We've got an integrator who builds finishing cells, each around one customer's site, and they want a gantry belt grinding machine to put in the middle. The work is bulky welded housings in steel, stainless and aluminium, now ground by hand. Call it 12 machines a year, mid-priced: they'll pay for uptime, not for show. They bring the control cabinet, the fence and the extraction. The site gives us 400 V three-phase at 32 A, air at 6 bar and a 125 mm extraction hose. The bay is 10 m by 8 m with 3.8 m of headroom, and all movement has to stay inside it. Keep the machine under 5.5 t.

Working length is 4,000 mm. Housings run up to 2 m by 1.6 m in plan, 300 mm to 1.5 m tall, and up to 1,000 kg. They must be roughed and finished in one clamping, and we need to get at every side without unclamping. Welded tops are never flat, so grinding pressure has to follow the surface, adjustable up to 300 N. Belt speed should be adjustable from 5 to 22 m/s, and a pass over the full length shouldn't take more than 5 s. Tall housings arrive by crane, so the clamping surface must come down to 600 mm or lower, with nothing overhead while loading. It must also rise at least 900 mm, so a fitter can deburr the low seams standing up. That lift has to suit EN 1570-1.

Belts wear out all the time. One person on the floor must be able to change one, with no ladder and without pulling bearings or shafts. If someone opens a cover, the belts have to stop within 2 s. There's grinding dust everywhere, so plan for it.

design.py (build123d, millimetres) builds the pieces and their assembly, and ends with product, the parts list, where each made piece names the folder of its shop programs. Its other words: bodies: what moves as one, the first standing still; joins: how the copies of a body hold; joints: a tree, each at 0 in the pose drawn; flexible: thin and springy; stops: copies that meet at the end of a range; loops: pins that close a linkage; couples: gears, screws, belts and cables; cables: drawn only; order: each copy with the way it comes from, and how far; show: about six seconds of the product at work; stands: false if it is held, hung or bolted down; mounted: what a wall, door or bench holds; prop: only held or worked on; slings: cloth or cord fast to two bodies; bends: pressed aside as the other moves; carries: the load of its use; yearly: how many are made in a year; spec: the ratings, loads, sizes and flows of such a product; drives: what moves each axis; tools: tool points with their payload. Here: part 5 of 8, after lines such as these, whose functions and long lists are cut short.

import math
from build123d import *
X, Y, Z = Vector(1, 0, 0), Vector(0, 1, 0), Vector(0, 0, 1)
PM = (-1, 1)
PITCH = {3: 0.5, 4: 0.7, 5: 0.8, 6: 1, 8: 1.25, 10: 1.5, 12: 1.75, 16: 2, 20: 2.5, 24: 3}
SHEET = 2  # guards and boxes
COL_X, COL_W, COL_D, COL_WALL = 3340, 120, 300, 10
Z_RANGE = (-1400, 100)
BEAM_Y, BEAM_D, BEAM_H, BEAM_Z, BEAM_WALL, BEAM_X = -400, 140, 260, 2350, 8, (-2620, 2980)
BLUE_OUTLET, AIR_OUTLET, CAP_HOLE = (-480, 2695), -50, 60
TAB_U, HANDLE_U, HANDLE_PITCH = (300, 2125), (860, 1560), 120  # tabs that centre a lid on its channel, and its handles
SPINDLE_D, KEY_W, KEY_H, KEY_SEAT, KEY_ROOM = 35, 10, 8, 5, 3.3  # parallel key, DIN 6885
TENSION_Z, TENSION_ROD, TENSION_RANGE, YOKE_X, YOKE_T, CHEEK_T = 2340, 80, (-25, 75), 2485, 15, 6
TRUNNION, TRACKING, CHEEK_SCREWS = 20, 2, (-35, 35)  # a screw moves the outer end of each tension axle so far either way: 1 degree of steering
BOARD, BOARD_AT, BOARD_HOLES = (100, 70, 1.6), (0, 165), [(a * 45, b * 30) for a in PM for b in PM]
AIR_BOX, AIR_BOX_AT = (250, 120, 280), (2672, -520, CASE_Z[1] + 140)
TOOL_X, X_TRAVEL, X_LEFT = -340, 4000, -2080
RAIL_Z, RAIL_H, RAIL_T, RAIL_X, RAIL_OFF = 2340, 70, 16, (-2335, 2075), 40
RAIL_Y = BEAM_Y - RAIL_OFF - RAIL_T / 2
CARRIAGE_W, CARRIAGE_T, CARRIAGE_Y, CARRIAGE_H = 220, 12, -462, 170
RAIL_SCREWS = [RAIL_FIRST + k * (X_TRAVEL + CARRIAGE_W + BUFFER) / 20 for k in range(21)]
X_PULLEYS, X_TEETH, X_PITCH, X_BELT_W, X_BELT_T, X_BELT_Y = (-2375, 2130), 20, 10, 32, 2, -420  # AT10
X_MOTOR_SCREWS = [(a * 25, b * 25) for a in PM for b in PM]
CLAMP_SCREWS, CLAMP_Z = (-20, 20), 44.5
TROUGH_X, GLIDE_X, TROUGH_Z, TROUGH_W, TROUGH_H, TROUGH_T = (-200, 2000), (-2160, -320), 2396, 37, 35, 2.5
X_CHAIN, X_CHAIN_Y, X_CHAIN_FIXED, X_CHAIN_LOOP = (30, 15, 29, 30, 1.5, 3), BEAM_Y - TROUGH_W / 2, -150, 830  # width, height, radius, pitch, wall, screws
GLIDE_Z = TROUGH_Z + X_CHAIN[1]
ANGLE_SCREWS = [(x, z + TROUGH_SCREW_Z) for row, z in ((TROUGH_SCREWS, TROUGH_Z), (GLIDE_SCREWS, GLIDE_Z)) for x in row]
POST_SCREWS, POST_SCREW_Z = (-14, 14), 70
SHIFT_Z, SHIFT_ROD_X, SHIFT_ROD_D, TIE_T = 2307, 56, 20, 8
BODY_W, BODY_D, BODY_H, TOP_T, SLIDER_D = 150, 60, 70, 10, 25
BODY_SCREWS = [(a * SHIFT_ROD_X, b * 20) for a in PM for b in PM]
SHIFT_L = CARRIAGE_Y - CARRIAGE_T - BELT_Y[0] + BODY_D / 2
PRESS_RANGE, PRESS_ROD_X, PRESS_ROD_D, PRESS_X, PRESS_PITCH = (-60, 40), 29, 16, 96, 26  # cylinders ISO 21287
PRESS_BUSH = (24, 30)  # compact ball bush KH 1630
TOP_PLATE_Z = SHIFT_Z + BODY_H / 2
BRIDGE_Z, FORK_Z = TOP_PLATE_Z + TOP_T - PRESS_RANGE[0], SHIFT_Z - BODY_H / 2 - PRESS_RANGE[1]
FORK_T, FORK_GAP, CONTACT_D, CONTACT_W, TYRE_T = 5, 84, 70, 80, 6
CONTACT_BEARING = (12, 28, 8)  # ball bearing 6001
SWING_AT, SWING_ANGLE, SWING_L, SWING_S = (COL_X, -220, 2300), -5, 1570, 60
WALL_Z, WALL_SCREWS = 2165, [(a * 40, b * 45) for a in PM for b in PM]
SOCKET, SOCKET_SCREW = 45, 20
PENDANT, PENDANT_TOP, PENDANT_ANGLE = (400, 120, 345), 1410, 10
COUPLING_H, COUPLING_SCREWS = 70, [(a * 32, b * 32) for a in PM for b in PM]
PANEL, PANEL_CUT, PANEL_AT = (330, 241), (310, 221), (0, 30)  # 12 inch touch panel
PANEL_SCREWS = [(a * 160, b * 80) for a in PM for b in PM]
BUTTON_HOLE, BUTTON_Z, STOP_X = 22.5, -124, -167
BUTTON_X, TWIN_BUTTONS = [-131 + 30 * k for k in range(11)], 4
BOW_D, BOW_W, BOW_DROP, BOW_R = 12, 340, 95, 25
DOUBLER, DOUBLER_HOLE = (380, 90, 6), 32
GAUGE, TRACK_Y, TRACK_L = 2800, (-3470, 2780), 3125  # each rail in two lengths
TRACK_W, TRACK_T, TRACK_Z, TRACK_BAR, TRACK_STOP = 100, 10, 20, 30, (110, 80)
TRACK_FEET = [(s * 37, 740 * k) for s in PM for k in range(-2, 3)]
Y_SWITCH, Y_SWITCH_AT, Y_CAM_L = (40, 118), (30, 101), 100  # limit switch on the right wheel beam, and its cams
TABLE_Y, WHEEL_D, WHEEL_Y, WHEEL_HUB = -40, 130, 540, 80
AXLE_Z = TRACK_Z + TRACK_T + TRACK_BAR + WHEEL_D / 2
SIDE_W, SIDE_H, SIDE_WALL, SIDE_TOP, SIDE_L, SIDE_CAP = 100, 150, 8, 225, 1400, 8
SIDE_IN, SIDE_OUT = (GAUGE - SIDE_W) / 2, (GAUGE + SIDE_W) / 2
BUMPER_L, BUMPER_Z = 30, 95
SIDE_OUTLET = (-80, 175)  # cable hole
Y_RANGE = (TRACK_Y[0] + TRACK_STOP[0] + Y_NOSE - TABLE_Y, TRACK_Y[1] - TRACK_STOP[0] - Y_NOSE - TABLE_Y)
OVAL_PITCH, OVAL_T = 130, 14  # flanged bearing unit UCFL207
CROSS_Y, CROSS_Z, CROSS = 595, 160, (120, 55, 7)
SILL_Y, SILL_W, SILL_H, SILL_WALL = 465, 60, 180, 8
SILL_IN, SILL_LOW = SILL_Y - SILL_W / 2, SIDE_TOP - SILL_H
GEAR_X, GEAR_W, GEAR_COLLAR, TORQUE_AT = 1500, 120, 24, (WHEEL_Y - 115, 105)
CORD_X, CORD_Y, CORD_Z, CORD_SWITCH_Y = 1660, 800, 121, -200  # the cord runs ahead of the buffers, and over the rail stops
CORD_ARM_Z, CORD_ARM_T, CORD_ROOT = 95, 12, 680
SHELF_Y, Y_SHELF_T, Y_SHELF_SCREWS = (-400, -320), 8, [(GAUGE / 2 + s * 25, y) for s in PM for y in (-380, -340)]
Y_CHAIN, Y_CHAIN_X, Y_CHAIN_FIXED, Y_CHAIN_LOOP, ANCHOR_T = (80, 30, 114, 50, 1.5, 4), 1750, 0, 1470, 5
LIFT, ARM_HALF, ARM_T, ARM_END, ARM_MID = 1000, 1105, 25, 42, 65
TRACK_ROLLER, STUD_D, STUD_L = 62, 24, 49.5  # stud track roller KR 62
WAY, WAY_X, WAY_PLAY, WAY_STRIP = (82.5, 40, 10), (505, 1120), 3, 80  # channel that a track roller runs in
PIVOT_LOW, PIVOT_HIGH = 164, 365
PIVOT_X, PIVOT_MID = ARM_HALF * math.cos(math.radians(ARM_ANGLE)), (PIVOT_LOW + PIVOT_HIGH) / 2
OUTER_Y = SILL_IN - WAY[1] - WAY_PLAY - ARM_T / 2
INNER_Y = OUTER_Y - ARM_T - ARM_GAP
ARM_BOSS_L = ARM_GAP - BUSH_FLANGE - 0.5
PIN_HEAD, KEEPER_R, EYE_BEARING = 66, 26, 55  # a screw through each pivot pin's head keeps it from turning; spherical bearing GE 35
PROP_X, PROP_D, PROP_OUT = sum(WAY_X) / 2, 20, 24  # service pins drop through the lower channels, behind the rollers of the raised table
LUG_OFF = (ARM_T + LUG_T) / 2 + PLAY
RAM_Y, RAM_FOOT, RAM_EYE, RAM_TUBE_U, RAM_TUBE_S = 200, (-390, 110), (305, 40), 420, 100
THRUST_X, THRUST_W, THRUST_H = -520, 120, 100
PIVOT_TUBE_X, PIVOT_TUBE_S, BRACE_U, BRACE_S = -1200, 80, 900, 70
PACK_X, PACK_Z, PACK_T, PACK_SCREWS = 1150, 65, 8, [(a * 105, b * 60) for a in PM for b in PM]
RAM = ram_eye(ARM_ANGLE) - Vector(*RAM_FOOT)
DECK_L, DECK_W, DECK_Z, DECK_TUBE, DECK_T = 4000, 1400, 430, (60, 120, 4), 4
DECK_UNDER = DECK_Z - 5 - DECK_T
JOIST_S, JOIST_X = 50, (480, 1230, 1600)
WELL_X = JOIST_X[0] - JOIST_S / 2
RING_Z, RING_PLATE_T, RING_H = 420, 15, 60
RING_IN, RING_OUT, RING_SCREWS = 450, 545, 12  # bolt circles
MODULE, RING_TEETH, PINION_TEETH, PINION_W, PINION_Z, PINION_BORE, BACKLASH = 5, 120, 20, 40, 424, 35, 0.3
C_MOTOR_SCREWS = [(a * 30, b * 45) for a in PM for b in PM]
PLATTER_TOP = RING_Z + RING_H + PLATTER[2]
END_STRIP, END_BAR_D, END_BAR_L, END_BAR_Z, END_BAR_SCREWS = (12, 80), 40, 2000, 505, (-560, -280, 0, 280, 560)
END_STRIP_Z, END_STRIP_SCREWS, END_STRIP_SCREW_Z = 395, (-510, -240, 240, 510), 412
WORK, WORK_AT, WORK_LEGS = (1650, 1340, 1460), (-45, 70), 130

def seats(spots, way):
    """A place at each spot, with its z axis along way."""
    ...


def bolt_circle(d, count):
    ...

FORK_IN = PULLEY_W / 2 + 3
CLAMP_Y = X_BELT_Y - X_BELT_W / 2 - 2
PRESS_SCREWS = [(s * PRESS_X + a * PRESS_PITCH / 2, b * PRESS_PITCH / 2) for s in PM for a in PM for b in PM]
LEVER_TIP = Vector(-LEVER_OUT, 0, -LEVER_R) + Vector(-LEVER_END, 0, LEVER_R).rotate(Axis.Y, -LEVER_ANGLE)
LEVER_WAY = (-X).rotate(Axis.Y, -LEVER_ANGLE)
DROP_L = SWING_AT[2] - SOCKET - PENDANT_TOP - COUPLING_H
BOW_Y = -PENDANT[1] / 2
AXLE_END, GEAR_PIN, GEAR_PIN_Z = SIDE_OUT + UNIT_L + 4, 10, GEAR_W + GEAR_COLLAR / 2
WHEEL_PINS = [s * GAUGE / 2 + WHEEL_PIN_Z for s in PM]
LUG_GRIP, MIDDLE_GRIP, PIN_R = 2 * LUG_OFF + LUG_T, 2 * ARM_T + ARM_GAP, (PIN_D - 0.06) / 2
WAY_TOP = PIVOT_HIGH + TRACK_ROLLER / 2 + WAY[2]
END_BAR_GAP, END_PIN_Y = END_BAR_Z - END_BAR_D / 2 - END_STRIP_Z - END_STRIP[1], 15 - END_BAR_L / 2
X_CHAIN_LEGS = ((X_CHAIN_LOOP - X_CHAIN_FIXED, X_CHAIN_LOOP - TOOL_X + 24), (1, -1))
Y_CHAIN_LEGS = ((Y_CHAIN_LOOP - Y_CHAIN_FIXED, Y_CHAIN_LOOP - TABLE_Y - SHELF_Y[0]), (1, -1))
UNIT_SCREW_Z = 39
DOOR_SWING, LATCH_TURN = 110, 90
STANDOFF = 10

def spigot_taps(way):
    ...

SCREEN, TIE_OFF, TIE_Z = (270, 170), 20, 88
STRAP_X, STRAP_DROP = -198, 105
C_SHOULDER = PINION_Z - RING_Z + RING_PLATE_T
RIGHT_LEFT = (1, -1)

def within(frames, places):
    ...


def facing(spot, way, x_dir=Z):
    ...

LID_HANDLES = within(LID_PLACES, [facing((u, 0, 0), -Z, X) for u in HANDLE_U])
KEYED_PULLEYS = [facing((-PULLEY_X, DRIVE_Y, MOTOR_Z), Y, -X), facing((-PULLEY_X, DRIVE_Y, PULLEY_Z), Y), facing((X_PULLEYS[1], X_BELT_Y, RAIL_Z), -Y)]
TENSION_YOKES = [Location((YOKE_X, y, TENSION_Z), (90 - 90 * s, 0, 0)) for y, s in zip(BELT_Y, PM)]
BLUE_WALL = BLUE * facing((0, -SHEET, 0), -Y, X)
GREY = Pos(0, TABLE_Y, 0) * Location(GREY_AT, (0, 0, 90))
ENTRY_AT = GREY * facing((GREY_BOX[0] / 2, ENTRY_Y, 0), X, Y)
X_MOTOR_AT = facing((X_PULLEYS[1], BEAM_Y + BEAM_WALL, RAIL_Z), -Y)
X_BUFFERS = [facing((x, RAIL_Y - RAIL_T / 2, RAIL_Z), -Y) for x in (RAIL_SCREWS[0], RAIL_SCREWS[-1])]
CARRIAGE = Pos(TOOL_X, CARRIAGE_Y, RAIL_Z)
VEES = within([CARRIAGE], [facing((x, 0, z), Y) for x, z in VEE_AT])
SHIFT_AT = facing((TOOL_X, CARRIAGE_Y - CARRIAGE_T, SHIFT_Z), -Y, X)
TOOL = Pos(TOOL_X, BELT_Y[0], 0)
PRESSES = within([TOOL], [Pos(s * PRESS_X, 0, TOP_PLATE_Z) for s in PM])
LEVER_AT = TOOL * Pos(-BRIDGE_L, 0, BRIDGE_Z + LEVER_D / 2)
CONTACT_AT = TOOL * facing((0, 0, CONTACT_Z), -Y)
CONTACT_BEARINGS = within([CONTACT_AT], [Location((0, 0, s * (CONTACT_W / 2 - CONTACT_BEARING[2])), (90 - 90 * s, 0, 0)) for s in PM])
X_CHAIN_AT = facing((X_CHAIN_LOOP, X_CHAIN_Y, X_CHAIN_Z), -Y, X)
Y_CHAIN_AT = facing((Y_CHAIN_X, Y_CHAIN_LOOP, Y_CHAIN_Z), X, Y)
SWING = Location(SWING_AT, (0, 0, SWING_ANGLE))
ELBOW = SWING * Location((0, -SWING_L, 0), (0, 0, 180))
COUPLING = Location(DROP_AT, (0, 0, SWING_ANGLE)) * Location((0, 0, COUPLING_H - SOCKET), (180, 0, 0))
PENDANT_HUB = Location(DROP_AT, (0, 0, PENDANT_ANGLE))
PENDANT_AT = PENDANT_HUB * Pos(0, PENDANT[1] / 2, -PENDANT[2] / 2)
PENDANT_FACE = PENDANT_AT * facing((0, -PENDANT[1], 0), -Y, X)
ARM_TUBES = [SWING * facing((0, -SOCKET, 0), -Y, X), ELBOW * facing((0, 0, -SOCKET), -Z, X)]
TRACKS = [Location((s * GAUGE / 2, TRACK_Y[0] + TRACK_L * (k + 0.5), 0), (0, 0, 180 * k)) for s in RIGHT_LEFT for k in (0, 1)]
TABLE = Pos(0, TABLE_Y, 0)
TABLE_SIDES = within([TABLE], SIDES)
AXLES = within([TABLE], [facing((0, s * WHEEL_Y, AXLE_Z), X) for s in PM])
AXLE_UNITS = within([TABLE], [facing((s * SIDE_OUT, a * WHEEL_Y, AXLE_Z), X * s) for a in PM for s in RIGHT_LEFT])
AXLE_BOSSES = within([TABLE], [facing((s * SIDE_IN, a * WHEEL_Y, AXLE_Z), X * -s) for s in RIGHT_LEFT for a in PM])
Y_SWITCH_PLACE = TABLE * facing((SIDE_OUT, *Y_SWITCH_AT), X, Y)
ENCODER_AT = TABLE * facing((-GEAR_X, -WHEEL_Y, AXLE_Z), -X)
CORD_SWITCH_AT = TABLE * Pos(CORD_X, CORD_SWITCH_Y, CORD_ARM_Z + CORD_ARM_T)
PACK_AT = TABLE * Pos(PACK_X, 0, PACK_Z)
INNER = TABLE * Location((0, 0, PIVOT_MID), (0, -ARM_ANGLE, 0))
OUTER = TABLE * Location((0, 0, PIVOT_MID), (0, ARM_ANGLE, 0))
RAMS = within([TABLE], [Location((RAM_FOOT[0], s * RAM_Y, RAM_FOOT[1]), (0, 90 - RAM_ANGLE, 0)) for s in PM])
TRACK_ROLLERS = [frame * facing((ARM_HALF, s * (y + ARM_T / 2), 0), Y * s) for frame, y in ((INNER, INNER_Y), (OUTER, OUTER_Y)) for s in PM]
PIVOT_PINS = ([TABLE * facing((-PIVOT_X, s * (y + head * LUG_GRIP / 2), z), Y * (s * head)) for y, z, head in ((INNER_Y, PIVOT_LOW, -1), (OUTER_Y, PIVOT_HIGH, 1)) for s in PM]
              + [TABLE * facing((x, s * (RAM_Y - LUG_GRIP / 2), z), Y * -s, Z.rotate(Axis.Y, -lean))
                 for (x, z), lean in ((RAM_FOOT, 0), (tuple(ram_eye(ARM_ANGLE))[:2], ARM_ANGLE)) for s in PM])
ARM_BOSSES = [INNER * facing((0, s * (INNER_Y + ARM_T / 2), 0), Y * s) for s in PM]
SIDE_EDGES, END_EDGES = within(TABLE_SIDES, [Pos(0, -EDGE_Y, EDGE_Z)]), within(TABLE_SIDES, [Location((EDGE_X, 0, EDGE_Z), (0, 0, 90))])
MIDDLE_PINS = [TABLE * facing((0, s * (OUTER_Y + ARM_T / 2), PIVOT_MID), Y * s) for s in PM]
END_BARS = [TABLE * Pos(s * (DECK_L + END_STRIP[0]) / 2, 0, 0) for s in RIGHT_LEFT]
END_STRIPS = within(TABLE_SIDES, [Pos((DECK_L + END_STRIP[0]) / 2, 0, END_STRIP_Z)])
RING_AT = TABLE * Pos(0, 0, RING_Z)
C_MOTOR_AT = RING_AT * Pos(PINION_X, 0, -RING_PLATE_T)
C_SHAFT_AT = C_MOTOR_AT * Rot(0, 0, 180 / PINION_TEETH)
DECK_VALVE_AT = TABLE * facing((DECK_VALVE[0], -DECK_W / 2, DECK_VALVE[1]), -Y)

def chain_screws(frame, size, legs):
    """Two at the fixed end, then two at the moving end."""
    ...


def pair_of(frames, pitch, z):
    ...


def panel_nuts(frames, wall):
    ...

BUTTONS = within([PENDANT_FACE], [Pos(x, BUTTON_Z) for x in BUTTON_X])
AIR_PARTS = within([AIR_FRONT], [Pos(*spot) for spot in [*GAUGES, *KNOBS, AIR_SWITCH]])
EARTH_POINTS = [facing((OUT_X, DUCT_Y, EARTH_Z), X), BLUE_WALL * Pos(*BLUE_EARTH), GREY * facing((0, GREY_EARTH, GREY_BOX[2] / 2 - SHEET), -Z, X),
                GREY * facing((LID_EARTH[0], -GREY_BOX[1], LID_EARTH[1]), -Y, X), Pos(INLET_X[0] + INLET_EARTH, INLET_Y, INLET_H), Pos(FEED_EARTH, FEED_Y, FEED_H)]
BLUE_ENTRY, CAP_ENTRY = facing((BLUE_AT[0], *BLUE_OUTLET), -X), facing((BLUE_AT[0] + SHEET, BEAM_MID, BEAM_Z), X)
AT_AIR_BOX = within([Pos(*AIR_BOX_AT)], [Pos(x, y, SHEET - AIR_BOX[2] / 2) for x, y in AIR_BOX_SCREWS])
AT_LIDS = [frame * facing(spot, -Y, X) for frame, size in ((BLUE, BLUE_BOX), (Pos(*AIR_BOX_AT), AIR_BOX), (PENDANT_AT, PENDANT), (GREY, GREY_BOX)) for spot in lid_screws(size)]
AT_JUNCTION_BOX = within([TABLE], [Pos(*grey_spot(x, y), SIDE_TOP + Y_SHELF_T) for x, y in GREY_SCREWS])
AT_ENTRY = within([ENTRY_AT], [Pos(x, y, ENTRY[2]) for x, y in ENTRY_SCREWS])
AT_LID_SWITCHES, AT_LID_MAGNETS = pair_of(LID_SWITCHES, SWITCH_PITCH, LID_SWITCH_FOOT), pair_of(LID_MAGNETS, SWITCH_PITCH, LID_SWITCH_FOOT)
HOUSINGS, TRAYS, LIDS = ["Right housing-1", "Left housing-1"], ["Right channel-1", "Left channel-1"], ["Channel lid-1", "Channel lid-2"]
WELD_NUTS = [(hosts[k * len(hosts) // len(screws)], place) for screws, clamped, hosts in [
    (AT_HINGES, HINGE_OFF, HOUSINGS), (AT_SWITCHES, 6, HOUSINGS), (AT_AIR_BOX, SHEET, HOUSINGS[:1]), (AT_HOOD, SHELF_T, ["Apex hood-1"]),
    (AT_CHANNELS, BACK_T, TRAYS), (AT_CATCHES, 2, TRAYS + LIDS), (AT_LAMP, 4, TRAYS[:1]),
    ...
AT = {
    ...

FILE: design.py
    "Board screw": within([BLUE_WALL * Pos(*BOARD_AT)], [Pos(x, y, STANDOFF + BOARD[2]) for x, y in BOARD_HOLES]),
    "Air box": [Pos(*AIR_BOX_AT)],
    "Air box lid": [Pos(*AIR_BOX_AT)],
    "Box grommet": [Pos(*AIR_BOX_AT) * facing((0, 0, AIR_OUTLET), Y)],
    "Box membrane": [BLUE_ENTRY],
    "Cap grommet": [CAP_ENTRY],
    "Air box screw": AT_AIR_BOX,
    "Pressure gauge": AIR_PARTS[:2],
    "Tension regulator": AIR_PARTS[2:4],
    "Tension valve": [AIR_PARTS[4]],
    "Air part nut": panel_nuts(AIR_PARTS, SHEET),
    "Lid screw": AT_LIDS + AT_LID_SWITCHES + AT_LID_MAGNETS + within(LID_HANDLES, seats([(s * HANDLE_PITCH / 2, 0, -SHEET) for s in PM], -Z)),
    # X axis and tool
    "Carriage gear motor": [X_MOTOR_AT],
    "Carriage gear shaft": [X_MOTOR_AT],
    "Carriage motor screw": within([X_MOTOR_AT], [Pos(x, y, BEAM_WALL) for x, y in X_MOTOR_SCREWS]),
    "Carriage pulley": [KEYED_PULLEYS[2]],
    "Pulley grub screw": [frame * seats([(-bore / 2 - 12, 0, 0)], -X)[0] for frame, bore in zip(KEYED_PULLEYS, (28, SPINDLE_D, 20))],
    "Idler stud": [facing((X_PULLEYS[0], BEAM_Y, RAIL_Z), -Y)],
    "Idler nut": [facing((X_PULLEYS[0], BEAM_Y + BEAM_WALL, RAIL_Z), Y)],
    "Idler pulley": [facing((X_PULLEYS[0], X_BELT_Y, RAIL_Z), -Y)],
    "Carriage belt": [Pos(0, X_BELT_Y, RAIL_Z)],
    "Vee rail": [Pos(0, RAIL_Y, RAIL_Z)],
    "Vee rail screw": seats([(x, RAIL_Y - RAIL_T / 2 + 9, RAIL_Z) for x in RAIL_SCREWS[1:-1]], -Y),
    "Carriage buffer": X_BUFFERS,
    "Carriage buffer screw": within(X_BUFFERS, [Pos(0, 0, 10)]),
    "Chain trough": [Pos(0, X_CHAIN_Y, TROUGH_Z)],
    "Chain glide": [Pos(0, X_CHAIN_Y, GLIDE_Z)],
    "Trough screw": seats([(x, BEAM_Y - TROUGH_T, z) for x, z in ANGLE_SCREWS], -Y),
    "Vee roller stud": VEES,
    "Vee roller": VEES,
    "Vee roller nut": within(VEES, [Location((0, 0, -CARRIAGE_T), (180, 0, 0))]),
    "Carriage": [CARRIAGE],
    "Belt clamp": [Pos(TOOL_X, CLAMP_Y, RAIL_Z)],
    "Clamp spacer": [CARRIAGE * Pos(0, 0, CLAMP_Z)],
    "Clamp screw": within([CARRIAGE], seats([(x, -CARRIAGE_T, CLAMP_Z) for x in CLAMP_SCREWS], -Y)),
    "Chain post": [CARRIAGE * Pos(0, -CARRIAGE_T, 0)],
    "Chain post screw": within([CARRIAGE], seats([(x, -CARRIAGE_T - 3, POST_SCREW_Z) for x in POST_SCREWS], -Y)),
    "Tool chain": [X_CHAIN_AT],
    "Tool chain screw": chain_screws(X_CHAIN_AT, X_CHAIN, X_CHAIN_LEGS),
    "Shift rod": panel_nuts(pair_of([SHIFT_AT], 2 * SHIFT_ROD_X, 0), -SHIFT_L),
    "Shift cylinder": [SHIFT_AT],
    "Shift slider": [SHIFT_AT * Pos(0, 0, SHIFT_L - BODY_D)],
    "Slider grub screw": [TOOL * seats([(0, 0, SHIFT_Z - SLIDER_D / 2 - 12)], -Z)[0]],
    "Shift tie": [TOOL * Pos(0, -BODY_D / 2, SHIFT_Z)],
    "Shift tie screw": pair_of([SHIFT_AT], 2 * SHIFT_ROD_X, SHIFT_L + TIE_T),
    "Shift cylinder nut": [SHIFT_AT * Pos(0, 0, SHIFT_L + TIE_T)],
    "Tool body": [TOOL * Pos(0, 0, SHIFT_Z)],
    "Shift bush": within([TOOL], [facing((a * SHIFT_ROD_X, b * (BODY_D / 2 - 25), SHIFT_Z), Y * b) for a in PM for b in PM]),
    "Press bush": within([TOOL], [facing((a * PRESS_ROD_X, 0, SHIFT_Z + b * (BODY_H / 2 - PRESS_BUSH[1])), Z * b, X) for a in PM for b in PM]),
    "Cylinder plate": [TOOL * Pos(0, 0, TOP_PLATE_Z)],
    "Cylinder plate screw": within([TOOL], [Pos(x, y, TOP_PLATE_Z + TOP_T) for x, y in BODY_SCREWS + PRESS_SCREWS]),
    "Press cylinder": PRESSES,
    "Press piston": PRESSES,
    "Press rod": pair_of([TOOL], 2 * PRESS_ROD_X, FORK_Z),
    "Tool bridge": [TOOL * Pos(0, 0, BRIDGE_Z)],
    "Hand lever": [LEVER_AT],
    "Lever knob": [LEVER_AT * seats([LEVER_TIP + LEVER_WAY * 2], LEVER_WAY)[0]],
    "Bridge screw": pair_of([TOOL], 2 * PRESS_ROD_X, BRIDGE_Z + TOP_T),
    "Piston screw": pair_of([TOOL], 2 * PRESS_X, BRIDGE_Z + TOP_T),
    "Roller fork": [TOOL * Pos(0, 0, FORK_Z)],

    "Fork screw": [*within([TOOL], seats([(s * PRESS_ROD_X, 0, FORK_Z - FORK_T) for s in PM], -Z)),
                   *within(TENSION_YOKES, seats([(YOKE_T / 2, FORK_IN + CHEEK_T, z) for z in CHEEK_SCREWS], Y))],
    "Contact axle": [CONTACT_AT],
    "Contact hub": [CONTACT_AT],
    "Contact tyre": [CONTACT_AT * Pos(0, 0, 1 - CONTACT_W / 2)],
    "Contact bearing outer ring": CONTACT_BEARINGS,
    "Contact bearing inner ring": CONTACT_BEARINGS,
    "Contact spacer": within(CONTACT_BEARINGS, [Pos(0, 0, CONTACT_BEARING[2])]),
    "Contact axle screw": within([CONTACT_AT], [seats([(0, 0, s * (FORK_GAP / 2 + FORK_T))], Z * s)[0] for s in PM]),
    # Pendant
    "Wall joint": [Pos(*SWING_AT)],
    "Wall swivel": [SWING],
    "Wall joint screw": seats([(COL_X + x, -COL_D / 2 - 12, WALL_Z + z) for x, z in WALL_SCREWS], -Y),
    "Swing arm": [ARM_TUBES[0]],
    "Arm elbow": [ELBOW],
    "Drop tube": [ARM_TUBES[1]],
    "Arm screw": [p for frame, length in zip(ARM_TUBES, (SWING_L - 2 * SOCKET, DROP_L)) for z in (SOCKET_SCREW, length - SOCKET_SCREW) for s in PM for p in within([frame], seats([(s * SWING_S / 2, 0, z)], X * s))],
    "Pendant coupling": [COUPLING],
    "Coupling flange": [PENDANT_HUB],
    "Coupling screw": within([PENDANT_HUB], [Pos(x, y, 8) for x, y in COUPLING_SCREWS]),
    "Pendant case": [PENDANT_AT],
    "Pendant frame": [PENDANT_AT],
    "Pendant doubler": within([PENDANT_AT], [Pos(0, BOW_Y, s * (PENDANT[2] / 2 - SHEET) - (s > 0) * DOUBLER[2]) for s in PM]),
    "Pendant grommet": [PENDANT_AT * facing((0, BOW_Y, PENDANT[2] / 2 - SHEET - DOUBLER[2]), -Z, X)],
    "Pendant front": [PENDANT_AT],
    "Pendant gasket": [PENDANT_AT],
    "Cable tie": [PENDANT_AT * Pos(0, -TIE_OFF, TIE_Z)],
    "Bow handle": [PENDANT_AT * Pos(0, BOW_Y, -PENDANT[2] / 2)],
    "Bow screw": pair_of([PENDANT_AT * Pos(0, BOW_Y, 0)], BOW_W, SHEET + DOUBLER[2] - PENDANT[2] / 2),
    "Touch panel": [PENDANT_FACE * Pos(*PANEL_AT)],
    "Panel screw": within([PENDANT_FACE * Pos(*PANEL_AT)], seats([(x, y, -SHEET) for x, y in PANEL_SCREWS], -Z)),
    "Touch screen": [PENDANT_FACE * Pos(*PANEL_AT)],
    "Push button": BUTTONS[TWIN_BUTTONS:],
    "Twin button": BUTTONS[:TWIN_BUTTONS],
    "Emergency stop button": [PENDANT_FACE * Pos(STOP_X, BUTTON_Z)],
    "Button nut": panel_nuts([*BUTTONS, PENDANT_FACE * Pos(STOP_X, BUTTON_Z)], SHEET),
    "Hand unit strap": [PENDANT_AT],
    "Hand unit": [PENDANT_AT * Pos(STRAP_X, -PENDANT[1] / 2, -PENDANT[2] / 2 - STRAP_DROP - 3)],
    # Floor rails and trolley
    "Rail base": within(TRACKS, [Pos(0, 0, TRACK_Z)]),
    "Rail bar": within(TRACKS, [Pos(0, TRACK_STOP[0] / 2, TRACK_Z + TRACK_T + TRACK_BAR / 2)]),
    "Rail stop": within(TRACKS, [Pos(0, (TRACK_STOP[0] - TRACK_L) / 2, TRACK_Z + TRACK_T + TRACK_STOP[1] / 2)]),
    "Limit cam": [Pos((GAUGE + TRACK_W + Y_SWITCH[0]) / 2, TABLE_Y + Y_SWITCH_AT[0] + y, TRACK_Z + TRACK_T / 2) for y in Y_RANGE],
    "Rail foot": within(TRACKS, [Pos(x, y, 0) for x, y in TRACK_FEET]),
    "Rail foot nut": within(TRACKS, [Pos(x, y, TRACK_Z + TRACK_T) for x, y in TRACK_FEET]),
    "Right wheel beam": [TABLE * facing((GAUGE / 2, 0, SIDE_TOP), -Z, Y)],
    "Left wheel beam": [TABLE * facing((-GAUGE / 2, 0, SIDE_TOP), -Z, -Y)],
    "Wheel beam cap": within(TABLE_SIDES, [Location((GAUGE / 2, s * SIDE_L / 2, SIDE_TOP), (0, 0, 90 - 90 * s)) for s in PM]),
    "Trolley buffer": within(TABLE_SIDES, [facing((GAUGE / 2, s * (SIDE_L / 2 + SIDE_CAP), BUMPER_Z), Y * s) for s in PM]),
    "Cross channel": within(TABLE_SIDES, [facing((0, CROSS_Y, CROSS_Z), Y, X)]),
    "Sill": within(TABLE_SIDES, [Pos(0, SILL_Y, SIDE_TOP - SILL_H / 2)]),
    "Pivot tube": [TABLE * Pos(PIVOT_TUBE_X, 0, SILL_LOW + PIVOT_TUBE_S / 2)],
    "Thrust tube": [TABLE * Pos(THRUST_X, 0, SILL_LOW + THRUST_H / 2)],
    "Keel plate": within([TABLE], [Pos(-PIVOT_X, a * (INNER_Y + b * LUG_OFF), PIVOT_LOW) for a in PM for b in PM]),
    "Ram foot lug": within([TABLE], [Pos(RAM_FOOT[0], a * (RAM_Y + b * LUG_OFF), RAM_FOOT[1]) for a in PM for b in PM]),
    "Pack plate": [PACK_AT],
    "Deck rest": within([TABLE], [Pos(b * JOIST_X[1], a * SILL_Y, (SIDE_TOP + DECK_UNDER - JOIST_S) / 2) for a in PM for b in RIGHT_LEFT]),
    "Prop pin": within([TABLE], [Pos(PROP_X, s * SILL_Y, SIDE_TOP) for s in PM]),
    "Torque block": within(TABLE_SIDES, [Pos(SIDE_OUT, *TORQUE_AT)]),
    "Cord arm": [TABLE * Pos(SIDE_OUT, CORD_SWITCH_Y, CORD_ARM_Z)],
    "Cord bracket": within(TABLE_SIDES, [Location((SIDE_OUT, s * CORD_ROOT, CORD_ARM_Z + CORD_ARM_T / 2), (90 - 90 * s, 0, 0)) for s in PM]),
    "Cord eye": within(TABLE_SIDES, [Location((CORD_X, s * CORD_Y, CORD_ARM_Z + CORD_ARM_T), (0, 0, 45 * s)) for s in PM]),
    "Cord switch": [CORD_SWITCH_AT],
    "Cord switch screw": within([CORD_SWITCH_AT], [Pos(-u, 0, 40) for u in (0, 40)]),
    "Idle axle": [AXLES[0]],
    "Driven axle": [AXLES[1]],
    "Flanged wheel": within(AXLES, [Pos(0, 0, GAUGE / 2)]),
    "Plain wheel": within(AXLES, [Pos(0, 0, -GAUGE / 2)]),
    "Wheel pin": within(AXLES, seats([(30, 0, z) for z in WHEEL_PINS], -X)),
    "Gear pin": [AXLES[1] * seats([(25, 0, GEAR_X + GEAR_PIN_Z)], -X)[0]],
    "Axle bearing": AXLE_UNITS,
    "Axle bearing ring": AXLE_UNITS,
    "Axle bearing screw": within(AXLE_UNITS, [Pos(0, s * OVAL_PITCH / 2, OVAL_T) for s in PM]),
    "Axle bearing nut": within(AXLE_UNITS, [Location((0, s * OVAL_PITCH / 2, -SIDE_WALL), (180, 0, 0)) for s in PM]),
    "Axle boss": AXLE_BOSSES,
    "Axle bush": AXLE_BOSSES,
    "Axle grub screw": within([*AXLE_UNITS, ENCODER_AT], seats([(-SPINDLE_D / 2 - 6, 0, UNIT_SCREW_Z)], -X)),
    "Trolley gear motor": [TABLE * Pos(GEAR_X, WHEEL_Y, AXLE_Z)],
    "Trolley gear shaft": [AXLES[1] * Pos(0, 0, GEAR_X)],
    "Torque screw": within(TABLE_SIDES, [facing((GEAR_X + 12, *TORQUE_AT), X)]),
    "Axle encoder": [ENCODER_AT],
    "Encoder hub": [ENCODER_AT],
    "Limit switch": [Y_SWITCH_PLACE],
    "Chain shelf": [TABLE * Pos(GAUGE / 2, 0, SIDE_TOP)],
    "Shelf screw": within([TABLE], [Pos(x, y, SIDE_TOP + Y_SHELF_T) for x, y in Y_SHELF_SCREWS]),
    "Junction box": [GREY],
    "Junction box frame": [GREY],
    "Junction box lid": [GREY],
    "Junction box gasket": [GREY],
    "Entry plate": [ENTRY_AT],
    "Entry plate screw": AT_ENTRY,
    "Junction box screw": AT_JUNCTION_BOX,
    "Earth screw": EARTH_POINTS,
    "Earth nut": panel_nuts(EARTH_POINTS[4:5], SHEET),
    "Wheel beam grommet": within([TABLE], [facing((GAUGE / 2 + s * SIDE_W / 2, *SIDE_OUTLET), X * s) for s in PM]),
    "Table chain": [Y_CHAIN_AT],
    "Table chain screw": chain_screws(Y_CHAIN_AT, Y_CHAIN, Y_CHAIN_LEGS),
    "Power pack": [PACK_AT],
    "Pack screw": within([PACK_AT], [Pos(x, y, 8) for x, y in PACK_SCREWS]),
    # Scissors, deck and turntable
    "Inner arm": within([INNER], [Pos(0, s * INNER_Y, 0) for s in PM]),
    "Ram tube": [INNER * Pos(RAM_TUBE_U, 0, 0)],
    "Ram eye lug": within([INNER], [Pos(RAM_EYE[0], a * (RAM_Y + b * LUG_OFF), RAM_EYE[1]) for a in PM for b in PM]),
    "Outer arm": within([OUTER], [Pos(0, s * OUTER_Y, 0) for s in PM]),
    "Arm brace": within([OUTER], [Pos(s * BRACE_U, 0, 0) for s in PM]),
    "Arm bush": [frame * facing((u, s * (y - ARM_T / 2), 0), Y * s) for frame, y, u in ((INNER, INNER_Y, -ARM_HALF), (OUTER, OUTER_Y, -ARM_HALF)) for s in PM],
    "Middle bush": [OUTER * facing((0, s * (OUTER_Y - ARM_T / 2), 0), Y * -s) for s in PM],
    "Arm boss": ARM_BOSSES,
    "Boss grub screw": within(ARM_BOSSES, seats([(PIN_R + 12, 0, ARM_BOSS_L / 2)], X)),
    "Track roller stud": TRACK_ROLLERS,
    "Track roller nut": panel_nuts(TRACK_ROLLERS, ARM_T),
    "Track roller": within(TRACK_ROLLERS, [Pos(0, 0, 1)]),
    "Ram barrel": RAMS,
    "Ram rod": RAMS,
    "Eye bearing": [ram * facing((0, -ARM_T / 2, z), Y) for z in (0, RAM.length) for ram in RAMS],
    "Pivot pin": PIVOT_PINS,
    "Keeper screw": within(PIVOT_PINS, [Pos(KEEPER_R, 0, 6)]),
    "Middle pin": MIDDLE_PINS,
    "Circlip": within(PIVOT_PINS, [Location((0, 0, -LUG_GRIP - 0.35), (180, 0, 0))]) + within(MIDDLE_PINS, [Location((0, 0, -MIDDLE_GRIP - 0.35), (180, 0, 0))]),
    "Deck rail": within(TABLE_SIDES, [Pos(0, DECK_TUBE[0] / 2 - DECK_W / 2, DECK_Z - DECK_TUBE[1] / 2)]),
    "Deck end": within(TABLE_SIDES, [Pos((DECK_L - DECK_TUBE[0]) / 2, 0, DECK_Z - DECK_TUBE[1] / 2)]),
    "Deck joist": within(TABLE_SIDES, [Pos(x, 0, DECK_UNDER - JOIST_S / 2) for x in JOIST_X]),
    "Deck track": within([TABLE], [Pos(sum(JOIST_X[:2]) / 2, s * (INNER_Y + WAY_PLAY + (ARM_T + WAY_STRIP) / 2), (DECK_UNDER + WAY_TOP) / 2) for s in PM]),
    "Roller channel": [TABLE * facing((sum(WAY_X) / 2, s * (y + ARM_T / 2 + WAY_PLAY + WAY[1]), z), Y * -s, X) for y, z in ((INNER_Y, WAY_TOP - WAY[0] / 2), (OUTER_Y, PIVOT_LOW - TRACK_ROLLER / 2 - WAY[2] + WAY[0] / 2)) for s in PM],
    "Deck lug": within([TABLE], [Pos(-PIVOT_X, a * (OUTER_Y + b * LUG_OFF), PIVOT_HIGH) for a in PM for b in PM]),
    "Ring plate": [RING_AT],
    "Deck sheet": within(TABLE_SIDES, [Pos((DECK_L / 2 - DECK_TUBE[0] + WELL_X) / 2, 0, DECK_UNDER + DECK_T / 2)]),
    "End strip": END_STRIPS,
    "End strip screw": within(END_STRIPS, seats([(END_STRIP[0] / 2, y, END_STRIP_SCREW_Z - END_STRIP_Z) for y in END_STRIP_SCREWS], X)),
    "Bar spacer": within(END_BARS, [Pos(0, y, END_STRIP_Z + END_STRIP[1]) for y in END_BAR_SCREWS]),
    "End bar": within(END_BARS, [Pos(0, 0, END_BAR_Z)]),
    "End bar screw": within(END_BARS, [Pos(0, y, END_BAR_Z + END_BAR_D / 2) for y in END_BAR_SCREWS]),
    "End pin": within(END_BARS, [Pos(0, END_PIN_Y, END_BAR_Z - 15)]),
    "Deck valve": [DECK_VALVE_AT],
    "Deck valve screw": pair_of([DECK_VALVE_AT], 50, 6),
    "Side safety edge": SIDE_EDGES,
    "End safety edge": END_EDGES,
    "Slewing ring base": [RING_AT],
    "Slewing ring gear": [RING_AT],
    "Ring screw": within([RING_AT], [Pos(x, y, 44) for x, y in bolt_circle(RING_IN, RING_SCREWS)]),
    "Turntable gear motor": [C_MOTOR_AT],
    "Turntable gear shaft": [C_SHAFT_AT],
    "Turntable motor screw": within([C_MOTOR_AT], [Pos(x, y, RING_PLATE_T) for x, y in C_MOTOR_SCREWS]),
    "Pinion": [C_SHAFT_AT * Pos(0, 0, C_SHOULDER + PINION_W / 2)],
    "Platter": [RING_AT * Pos(0, 0, RING_H)],
    "Platter screw": within([TABLE], [Pos(x, y, PLATTER_TOP) for x, y in bolt_circle(RING_OUT, RING_SCREWS)]),
    "Workpiece": [TABLE * Pos(*WORK_AT, PLATTER_TOP)],
}

# ---------------------------------------------------------------- materials, finishes and the names of bought units

S235, S355, DC01, C45, CRMO = "mild steel S235", "structural steel S355", "steel DC01", "steel C45", "alloy steel 42CrMo4"
ALU, SHAFTING, RUBBER = "aluminium 6061-T6", "hardened shaft steel", "rubber NBR"
BLUE_PAINT, GREY_PAINT, ORANGE, BLACK = "#2c3c9c paint", "#cdd0bd paint", "#d2700f paint", "blackened steel"

LIFT_GUIDE = "profile rail and carriage 35, standard, 1928 long, 49.5 kN"
BALL_SCREW = "ball screw and nut 40 x 10, thread 2343 long, 52.9 kN"
FIXED_BEARING = "paired angular contact ball bearing 7206 DB, 30 x 62 x 32"
FLOATING_BEARING = "cylindrical roller bearing NU 206, 30 x 62 x 16"
BEARING_6206, BEARING_6001 = "ball bearing 6206-2RS C4, 30 x 62 x 16", "ball bearing 6001-2RS C4, 12 x 28 x 8"
LIFT_MOTOR = "right-angle servo gear motor 400 V 1 kW, 10:1, 29 N m, keyed hollow shaft, flanged motor on a plug-in coupling, spring brake 45 N m, absolute encoder, thermal protector"
UCF207 = "four-bolt ball bearing unit of size 207, sealed, shaft 35, bolts 92 apart"
UCFL207 = "two-bolt ball bearing unit of size 207, sealed, shaft 35, bolts 130 apart"
BELT_MOTOR = "IEC induction motor 100L B14, 4 kW, 2900 rpm, 400 V, with separately driven fan 24 V 30 W, spring brake 40 N m under the fan cowl, encoder and thermal protector"
TENSION_CYLINDER = "ISO air cylinder 40 x 100, magnetic piston with position sensor, 754 N at 6 bar"
HINGE, LATCH = "stop hinge 50 mm, 110 degrees", "quarter-turn latch with L handle and detent"
X_MOTOR = "servo gear motor 400 V 0.75 kW, planetary 10:1, 22 N m, spring brake 30 N m, absolute encoder, thermal protector"
X_IDLER = "toothed idler pulley AT10, 20 teeth, on ball bearings and a stud M12"
VEE_ROLLER = "vee guide roller 56 on sealed ball bearings, eccentric stud M10"
SHIFT_CYLINDER = "rodless air cylinder 16 x 125, magnetically coupled, both ports at one end, with position sensors, 120 N at 6 bar"
PRESS_CYLINDER = "compact air cylinder 25 x 100, rod 4 longer, with position sensor, 247 N pull at 6 bar"
WALL_JOINT, PENDANT_JOINT = "support arm wall joint 60, torque hinge with stops", "support arm coupling 60, torque hinge with stops"
TOUCH_PANEL, HAND_UNIT = "touch panel 12 inch, 24 V 20 W", "radio hand unit with neck strap"
Y_MOTOR = "hollow-shaft bevel gear motor 400 V 0.75 kW, 60:1, 270 N m, spring brake, encoder, thermal protector"
Y_ENCODER = "hollow-shaft absolute multi-turn encoder, bore 35, with torque arm, 24 V, IP67"
STUD_ROLLER = "stud track roller 62 x 29 on needle bearings, stud 24 with M24 x 1.5"
RAM_NAME = "hydraulic cylinder 80/50 x 250, eye ends for bearings GE 35, 180 bar, hose-burst valve, position encoder"
SLEWING_RING = "four-point ball slewing ring bearing 496, sealed, 120 outer teeth of module 5"
C_MOTOR = "right-angle servo gear motor 400 V 0.75 kW, 50:1, 100 N m, spring brake 150 N m, absolute encoder, thermal protector"

ROLLER_BODIES = [f"{where} {belt} roller" for where in ("right", "apex", "left") for belt in ("front", "rear")]
LATCH_BODIES = [f"{side} {level} latch" for side in ("right", "left") for level in ("lower", "upper")]
VEE_BODIES = [f"{side} {level} vee roller" for side in ("left", "right") for level in ("lower", "upper")]
WELD_NUT_BODIES = [{"Pendant frame-1": "pendant", "Junction box-1": "trolley", "Junction box frame-1": "trolley", "Junction box lid-1": "trolley", "Right door-1": "right door", "Left door-1": "left door"}.get(host, "belt unit") for host, _ in WELD_NUTS]
TRACK_BODIES = [f"{level} {side} track roller" for level in ("upper", "lower") for side in ("front", "rear")]


def made(folder, material, finish):
    return {"folder": folder, "material": material, "finish": finish}


def bought(name, material, finish, grams, threads=()):
    return {"bought": name, "material": material, "finish": finish, "grams": grams, **({"threads": threads} if threads else {})}


def male(d, z0, z1, pitch=None):
    return [{"male": True, "d": d, "pitch": pitch or PITCH[d], "from": [0, 0, z0], "to": [0, 0, z1]}]


def female(d, spots, way, depth, pitch=None):
    return [{"male": False, "d": d, "pitch": pitch or PITCH[d], "from": list(spot), "to": list(Vector(spot) + way * depth)} for spot in spots]


def spigot_threads(way):
    return [thread for spot, into in spigot_taps(way) for thread in female(5, [spot], into, 12)]


def chain(sizes, grams):
    """Its hinged links are drawn as one flexible piece"""
    return {**bought(f"plastic cable chain {sizes}, with end brackets", "PA6", "black plastic", grams), "flexible": True}


def rubber(name, grams):
    return bought(f"rubber {name}", "rubber", "black rubber", grams)


def panel(name, finish, grams):
    return bought(name, "PA6", finish, grams, male(22, -14, 0, 1.5))


RING_NUT = bought("ring nut M22 x 1.5", "zinc", "zinc steel", 10, female(22, [(0, 0, 0)], Z, 6, 1.5))

# Pieces of which all copies move with one body; what stands in neither table is part of the frame.
ON_BODY = {
    "belt unit": ["Lift block", "Ball nut", "Nut block", "Ball nut screw", "Saddle", "Block screw", "Nut block screw", "Saddle cover",
        "Saddle cover screw", "Saddle pleat screw", "Belt beam", "Beam grommet", "Beam tie", "Right beam stub", "Left beam stub", "Beam flange",
        "Beam shim", "Beam screw", "Beam roof", "Top bar", "Beam cap", "Rail spacer", "Right back plate", "Left back plate", "Motor plate",
        "Tension plate", "End plate", "Apex post", "Apex shelf", "Apex plate", "Chain arm", "Chain jib", "Chain hanger", "Spindle bearing",
        "Spindle bearing screw", "Belt motor", "Motor ring", "Motor washer", "Belt motor screw", "Drive belt", "Drive guard", "Guard end", "Roller axle", "Roller axle bolt", "Roller bearing inner ring", "Bearing spacer", "Roller spacer", "Tension cylinder",
        "Tension cylinder screw", "Ball bush", "Ball bush screw", "Abrasive belt", "Right housing", "Left housing", "Dust spout",
        "Housing screw", "Hinge leaf", "Hinge screw", "Door switch", "Channel arm", "Right channel", "Left channel", "Channel screw",
        "Channel lid", "Lid catch", "Catch screw", "Work lamp", "Lamp screw", "Apex hood", "Apex face", "Hood screw", "Terminal box",
        "Terminal box lid", "Terminal box screw", "Valve bank", "Valve bank screw", "Board standoff", "Standoff nut", "Valve board", "Board screw",
        "Air box", "Air box lid", "Box grommet", "Cap grommet", "Air box screw", "Pressure gauge", "Tension regulator", "Tension valve",
        "Air part nut", "Carriage gear motor", "Carriage motor screw", "Idler stud", "Idler nut", "Carriage belt", "Vee rail", "Vee rail screw",
        "Carriage buffer", "Carriage buffer screw", "Chain trough", "Chain glide", "Trough screw", "Tool chain", "Box membrane",
        "Terminal box frame", "Terminal box gasket", "Spindle guard", "Guard standoff", "Lid tab", "Lid handle", "Lid switch", "Lid actuator", "Left housing floor", "Right housing floor", "Arm grommet",
        "Tie grommet", "Stub grommet", "Hand hole plug"],
    "spindle": ["Spindle bearing ring", "Spindle grub screw", "Spindle", "Spindle key", "Pulley spacer", "Drive pulley",
        "Pulley lagging", "Spindle pulley"],
    "motor shaft": ["Belt motor shaft", "Motor pulley"],
    "right door": ["Right door"],
    "left door": ["Left door"],
    "carriage pulley": ["Carriage gear shaft", "Carriage pulley"],
    "carriage idler": ["Idler pulley"],
    "carriage": ["Vee roller stud", "Vee roller nut", "Carriage", "Belt clamp", "Clamp spacer", "Clamp screw", "Chain post", "Chain post screw",
        "Shift rod", "Shift cylinder", "Shift tie", "Shift tie screw", "Shift cylinder nut"],
    "tool body": ["Shift slider", "Slider grub screw", "Tool body", "Shift bush", "Press bush", "Cylinder plate", "Cylinder plate screw",
        "Press cylinder"],
    "tool head": ["Press piston", "Press rod", "Tool bridge", "Hand lever", "Lever knob", "Bridge screw", "Piston screw", "Roller fork",
        "Contact axle", "Contact bearing inner ring", "Contact spacer", "Contact axle screw"],
    "contact roller": ["Contact hub", "Contact tyre", "Contact bearing outer ring"],
    "swing arm": ["Wall swivel", "Swing arm", "Arm elbow", "Drop tube", "Arm screw", "Pendant coupling"],
    "pendant": ["Coupling flange", "Coupling screw", "Pendant case", "Pendant doubler", "Pendant grommet", "Pendant front", "Cable tie", "Bow handle",
        "Bow screw", "Touch panel", "Panel screw", "Touch screen", "Push button", "Emergency stop button", "Button nut", "Hand unit strap",
        "Hand unit", "Pendant frame", "Pendant gasket", "Twin button"],
    "trolley": ["Right wheel beam", "Left wheel beam", "Wheel beam cap", "Trolley buffer", "Cross channel", "Sill", "Pivot tube", "Thrust tube",
        "Keel plate", "Ram foot lug", "Pack plate", "Torque block", "Cord arm", "Cord eye", "Cord switch", "Cord switch screw", "Axle bearing",
        "Axle bearing screw", "Axle bearing nut", "Axle boss", "Axle bush", "Trolley gear motor", "Torque screw", "Chain shelf", "Shelf screw",
        "Junction box", "Junction box lid", "Junction box screw", "Wheel beam grommet", "Power pack", "Pack screw",
        "Junction box frame", "Junction box gasket", "Entry plate", "Entry plate screw", "Cord bracket", "Axle encoder", "Limit switch", "Deck rest", "Prop pin"],
    "front axle": ["Idle axle", "Encoder hub"],
    "rear axle": ["Driven axle", "Gear pin", "Trolley gear shaft"],
    "inner arms": ["Inner arm", "Ram tube", "Ram eye lug", "Middle pin", "Arm boss", "Boss grub screw"],
    "outer arms": ["Outer arm", "Arm brace", "Middle bush"],
    "deck": ["Deck rail", "Deck end", "Deck joist", "Deck track", "Deck lug", "Ring plate", "Deck sheet", "End strip", "Bar spacer", "End bar",
        "End bar screw", "End pin", "Deck valve", "Deck valve screw", "Slewing ring base", "Ring screw", "Turntable gear motor",
        "Turntable motor screw", "Side safety edge", "End safety edge", "End strip screw"],
    "turntable": ["Slewing ring gear", "Platter", "Platter screw", "Workpiece"],
    "pinion": ["Turntable gear shaft", "Pinion"],
}
# Pieces whose copies are dealt out in equal shares to several bodies.
DEALT = {
    "Ball screw": ["right screw", "left screw"],
    "Fixed bearing inner ring": ["right screw", "left screw"],
    "Floating bearing inner ring": ["right screw", "left screw"],
    "Bearing lock nut": ["right screw", "left screw"],
    "Lift gear shaft": ["right screw", "left screw"],
    "Lift chain screw": ["frame", "belt unit"],
    "Shaft washer": ["spindle", "pinion"],
    "Shaft end screw, thread lock": ["spindle", "pinion"],
    "Guide roller": ROLLER_BODIES,
    "Roller bearing outer ring": ROLLER_BODIES,
    "Axle washer": ["belt unit", "belt unit", "belt unit", "right screw", "left screw"],
    "Axle end screw, thread lock": ["belt unit", "belt unit", "belt unit", "right screw", "left screw"],
    "Tension piston": ["front fork", "rear fork"],
    "Tension rod": ["front fork", "rear fork"],
    "Tension yoke": ["front fork", "rear fork"],
    "Tension rod screw": ["front fork", "rear fork"],
    "Piston nut": ["front fork", "rear fork"],
    "Tension axle": ["front fork", "rear fork"],
    "Tension pulley": ["front tension pulley", "rear tension pulley"],
    "Tension bearing outer ring": ["front tension pulley", "rear tension pulley"],
    "Tension bearing inner ring": ["front fork", "rear fork"],
    "Tension spacer": ["front fork", "rear fork"],
    "Weld nut": WELD_NUT_BODIES,
    "Wear strip": ["right door", "left door"],
    "Wear strip screw": ["right door", "left door"],
    "Door leaf": ["right door", "left door"],
    "Door screw": ["right door", "left door"],
    "Latch case": ["right door", "left door"],
    "Latch handle": LATCH_BODIES,
    "Latch tongue": LATCH_BODIES,
    "Latch nut": ["right door", "left door"],
    "Door actuator": ["right door", "left door"],
    "Actuator screw": ["right door", "left door"],
    "Terminal strip": ["belt unit", "trolley"],
    "Terminal screw": ["belt unit", "trolley"],
    "Pulley grub screw": ["motor shaft", "spindle", "carriage pulley"],
    "Vee roller": VEE_BODIES,
    "Tool chain screw": ["belt unit", "carriage"],
    "Flanged wheel": ["front axle", "rear axle"],
    "Plain wheel": ["front axle", "rear axle"],
    "Wheel pin": ["front axle", "rear axle"],
    "Axle bearing ring": ["front axle", "rear axle"],
    "Earth screw": ["frame", "belt unit", "trolley", "trolley", "frame", "frame"],
    "Table chain screw": ["frame", "trolley"],
    "Arm bush": ["inner arms", "outer arms"],
    "Track roller stud": ["inner arms", "outer arms"],
    "Track roller nut": ["inner arms", "outer arms"],
    "Track roller": TRACK_BODIES,
    "Ram barrel": ["front ram", "rear ram"],
    "Ram rod": ["front ram rod", "rear ram rod"],
    "Pivot pin": ["trolley", "deck", "trolley", "inner arms"],
    "Circlip": ["trolley", "deck", "trolley", "inner arms", "inner arms"],
    "Roller channel": ["deck", "trolley"],
    "Eye bearing": ["front ram", "rear ram", "front ram rod", "rear ram rod"],
    "Keeper screw": ["trolley", "deck", "trolley", "inner arms"],
    "Pivot cheek": ["front fork", "rear fork"],
    "Tracking cheek": ["front fork", "rear fork"],
    "Tracking lug": ["front fork", "rear fork"],
    "Tracking screw": ["front fork", "rear fork"],
    "Tracking nut": ["front fork", "rear fork"],
    "Axle grub screw": ["front axle", "front axle", "rear axle", "rear axle", "front axle"],
    "Switch screw": ["belt unit", "belt unit", "trolley"],
    "Lid screw": ["belt unit", "belt unit", "pendant", "trolley"] + ["belt unit"] * 4,
    "Fork screw": ["tool head", "front fork", "rear fork"],
    "Guard screw": ["belt unit"] * 2 + ["deck"] * 5,
}

# ---------------------------------------------------------------- copies, bodies and joins

PLACE = {f"{name}-{k}": place for name, places in AT.items() for k, place in enumerate(places, 1)}


def copies(what, k=0, n=1):
    """The k-th of n equal shares of a piece's copies, or of a list of copies."""
    names = [f"{what}-{i + 1}" for i in range(len(AT[what]))] if isinstance(what, str) else what
    return names[k * len(names) // n:(k + 1) * len(names) // n]


def spot(copy, local=(0, 0, 0)):
    return [round(c, 3) for c in (PLACE[copy] * Pos(local)).position]


def heading(copy, way=Z):
    return [round(c, 5) + 0 for c in (PLACE[copy] * Pos(way)).position - PLACE[copy].position]


BODIES = {"frame": [], **{body: [copy for name in names for copy in copies(name)] for body, names in ON_BODY.items()}}
for name, bodies in DEALT.items():
    for k, body in enumerate(bodies):
        BODIES.setdefault(body, []).extend(copies(name, k, len(bodies)))


def joined(how, first, *others):
    """Each of the others to the first; the copies of the more numerous piece are dealt out to those of the other."""
    joins = []
    for other in others:
        many, few = sorted((copies(other), copies(first)), key=len, reverse=True)
        joins += [[copy, few[k * len(few) // len(many)], how] for k, copy in enumerate(many)]
    return joins


def to_each(how, first, *others):
    return [[a, b, how] for other in others for b in copies(other) for a in copies(first)]


COLUMNS, BACK_PLATES = ["Right column-1", "Left column-1"], ["Right back plate-1", "Left back plate-1"]
END_PLATES, WHEEL_BEAMS = ["Tension plate-1", "End plate-1"], ["Right wheel beam-1", "Left wheel beam-1"]
STUBS = ["Right beam stub-1", "Left beam stub-1"]
JOINS = [
    # portal and rails
    *joined("weld", COLUMNS, "Guide pad"),
    ["Top beam-1", "Top beam-2", "weld"],
    *joined("weld", "Foot web", "Foot strip", "Foot sole", "Foot flange", "Foot cap"),
    *joined("weld", "Foot flange", "Foot strip", "Foot sole"),
    *joined("weld", "Foot sole", copies("Levelling pad")[:4]),
    *joined("weld", "Outrigger web", "Outrigger strip", "Outrigger sole", "Outrigger flange"),
    *joined("weld", "Outrigger flange", "Outrigger strip", "Outrigger sole"),
    *joined("weld", "Outrigger sole", copies("Levelling pad")[4:]),
    *joined("weld", ["Feed duct-1", "Inlet duct-1"], "Floor lug"),
    *joined("press", "Feed duct", "Duct bush"),
    ["Duct grommet-1", "Column duct-1", "snap"],
    *joined("snap", "Top beam", "Top beam grommet"),
    *joined("weld", "Rail base", "Rail bar", "Rail stop"),
    *joined("weld", copies("Rail base", 0, 2), "Limit cam"),
    *[[*copies(name, k, 2), "weld"] for name in ("Rail base", "Rail bar") for k in (0, 1)],
    # Z axis
    *joined("press", "Ball screw", "Fixed bearing inner ring", "Floating bearing inner ring"),
    *joined("press", copies("Screw housing")[::2], "Floating bearing outer ring"),
    *joined("press", copies("Screw housing")[1::2], "Fixed bearing outer ring"),
    # belt unit
    *joined("weld", "Belt beam", "Beam tie", "Beam roof", "Beam cap", "Rail spacer", "Motor plate", BACK_PLATES),
    *joined("weld", STUBS, "Beam tie", "Beam flange"),
    *joined("weld", BACK_PLATES, END_PLATES),
    *joined("weld", "Top bar", "Beam roof", "Apex post", END_PLATES),
    *joined("weld", "Apex shelf", "Apex post", "Apex plate"),
    *joined("weld", "Channel arm", ["Apex plate-1"] * 2 + BACK_PLATES),
    *joined("weld", "Chain arm", STUBS[:1], "Chain jib"),
    ["Chain hanger-1", "Chain jib-1", "weld"],
    *joined("glue", "Drive pulley", "Pulley lagging"),
    *joined("weld", "Drive guard", "Guard end"),
    *joined("press", "Guide roller", "Roller bearing outer ring"),
    *joined("weld", "Tension yoke", "Pivot cheek"),
    *joined("weld", "Tracking cheek", "Tracking lug"),
    *joined("press", "Tension pulley", "Tension bearing outer ring"),
    *joined("press", "Tension axle", "Tension bearing inner ring"),
    *joined("weld", ["Right housing floor-1", "Left housing floor-1"], HOUSINGS),
    *[[nut, host, "weld"] for nut, (host, _) in zip(copies("Weld nut"), WELD_NUTS)],
    *joined("snap", "Beam grommet", ["Belt beam-1"] * 4 + STUBS[:1] * 2),
    *joined("snap", "Arm grommet", ["Chain arm-1", "Chain jib-1"]),
    *joined("snap", STUBS[:1], "Stub grommet", "Hand hole plug"),
    ["Tie grommet-1", "Belt beam-1", "snap"],
    ["Box grommet-1", "Air box-1", "snap"],
    ["Box membrane-1", "Terminal box-1", "snap"],
    ["Terminal box frame-1", "Terminal box-1", "weld"],
    ["Terminal box gasket-1", "Terminal box lid-1", "glue"],
    *joined("weld", LIDS, "Lid tab"),
    ["Cap grommet-1", "Beam cap-1", "snap"],
    *joined("weld", ["Right housing floor-1", "Left housing-1"], "Dust spout"),
    ["Apex face-1", "Apex hood-1", "weld"],
    # carriage and tool
    *joined("press", "Carriage", "Shift rod"),
    *joined("press", "Tool body", "Shift bush", "Press bush"),
    ["Hand lever-1", "Tool bridge-1", "weld"],
    ["Contact tyre-1", "Contact hub-1", "glue"],
    *joined("press", "Contact hub", "Contact bearing outer ring"),
    *joined("press", "Contact axle", "Contact bearing inner ring"),
    # pendant
    ["Touch screen-1", "Touch panel-1", "glue"],
    ["Pendant frame-1", "Pendant case-1", "weld"],
    ["Pendant gasket-1", "Pendant front-1", "glue"],
    *joined("weld", "Pendant case", "Pendant doubler"),
    ["Pendant grommet-1", "Pendant doubler-2", "snap"],
    ["Cable tie-1", "Pendant case-1", "glue"],
    ["Hand unit strap-1", "Pendant frame-1", "rests"],  # it hangs over the corner
    # trolley and scissors
    *to_each("weld", WHEEL_BEAMS, "Cross channel", "Sill"),
    *joined("weld", WHEEL_BEAMS, "Wheel beam cap", "Cord bracket", "Torque block"),
    *joined("weld", WHEEL_BEAMS, "Axle boss"),
    *joined("press", "Axle boss", "Axle bush"),
    ["Cord arm-1", "Right wheel beam-1", "weld"],
    *joined("weld", ["Sill-2", "Sill-1"], "Deck rest"),
    *joined("rests", ["Sill-2", "Sill-1"], "Prop pin"),  # parked
    *to_each("weld", "Sill", "Pivot tube", "Thrust tube", "Pack plate"),
    *joined("weld", "Thrust tube", "Keel plate", "Ram foot lug"),
    *joined("weld", "Pivot tube", "Keel plate"),
    *joined("press", ["Idle axle-1", "Driven axle-1"], "Wheel pin"),
    ["Gear pin-1", "Driven axle-1", "press"],
    *joined("snap", "Right wheel beam", "Wheel beam grommet"),
    ["Junction box frame-1", "Junction box-1", "weld"],
    ["Junction box gasket-1", "Junction box lid-1", "glue"],
    *joined("weld", "Ram tube", "Inner arm", "Ram eye lug"),
    *to_each("weld", "Outer arm", "Arm brace"),
    *joined("weld", "Inner arm", "Arm boss"),
    *joined("press", "Inner arm", copies("Arm bush", 0, 2)),
    *joined("press", "Outer arm", copies("Arm bush", 1, 2), "Middle bush"),
    *joined("press", "Eye bearing", copies("Ram barrel") + copies("Ram rod")),
    *joined("snap", "Circlip", copies("Pivot pin") + copies("Middle pin")),
    # deck and turntable
    *to_each("weld", "Deck rail", "Deck end", "Deck joist", "Ring plate", "Deck sheet"),
    *joined("weld", "Deck end", "Deck sheet"),
    *to_each("weld", copies("Deck joist")[:2], "Deck track"),
    *joined("weld", "Roller channel", [*copies("Deck track"), "Sill-2", "Sill-1"]),
    *to_each("weld", ["Deck joist-1"], copies("Roller channel", 0, 2)),
    *joined("weld", ["Deck joist-5"], "Deck lug"),
    *joined("weld", "Ring plate", copies("Deck joist")[::3]),
    *joined("press", "End bar", "End pin"),
    ["Workpiece-1", "Platter-1", "rests"],  # the customer's clamps in the platter's M12 grid are left off
]

# ---------------------------------------------------------------- joints


def joint(kind, name, on, moves, copy, way=Z, local=(0, 0, 0), **more):
    """Its axis is given in the frame of one of its copies."""
    return {"name": name, "type": kind, "on": on, "moves": moves, "at": spot(copy, local), "axis": heading(copy, way), **more}


def running(bodies, on, what, way=Z, local=(0, 0, 0)):
    """Free hinges, each named after the body that turns."""
    return [joint("hinge", body, parent, body, copy, way, local) for body, parent, copy in zip(bodies, on, copies(what))]


BELTS, HANDS = ("front", "rear"), ("right", "left")
WORK_OUT = {"Y": -2300}  # the whole vertical travel is free once the tall workpiece has left the portal
JOINTS = [
    joint("slide", "Z", "frame", "belt unit", "Lift block-1", range=Z_RANGE, after=WORK_OUT),
    *running([f"{side} screw" for side in HANDS], ["frame"] * 2, "Fixed bearing inner ring"),
    joint("hinge", "belts", "belt unit", "spindle", "Spindle bearing-1"),
    joint("hinge", "belt motor", "belt unit", "motor shaft", "Belt motor-1", -Z),
    *running(ROLLER_BODIES, ["belt unit"] * 6, "Guide roller"),
    *[joint("slide", f"{belt} tension", "belt unit", f"{belt} fork", f"Tension cylinder-{k}", range=TENSION_RANGE) for k, belt in enumerate(BELTS, 1)],
    *running([f"{belt} tension pulley" for belt in BELTS], [f"{belt} fork" for belt in BELTS], "Tension pulley"),
    *[joint("hinge", f"{side} door", "belt unit", f"{side} door", f"Hinge leaf-{2 * k + 1}", range=(0, DOOR_SWING), holds_by="hand",
            after=dict.fromkeys(copies(LATCH_BODIES, k, 2), LATCH_TURN)) for k, side in enumerate(HANDS)],
    *[joint("hinge", body, f"{HANDS[k // 2]} door", body, f"Latch case-{k + 1}", range=(0, LATCH_TURN), holds_by=[f"Latch case-{k + 1}", f"Latch handle-{k + 1}"])
      for k, body in enumerate(LATCH_BODIES)],
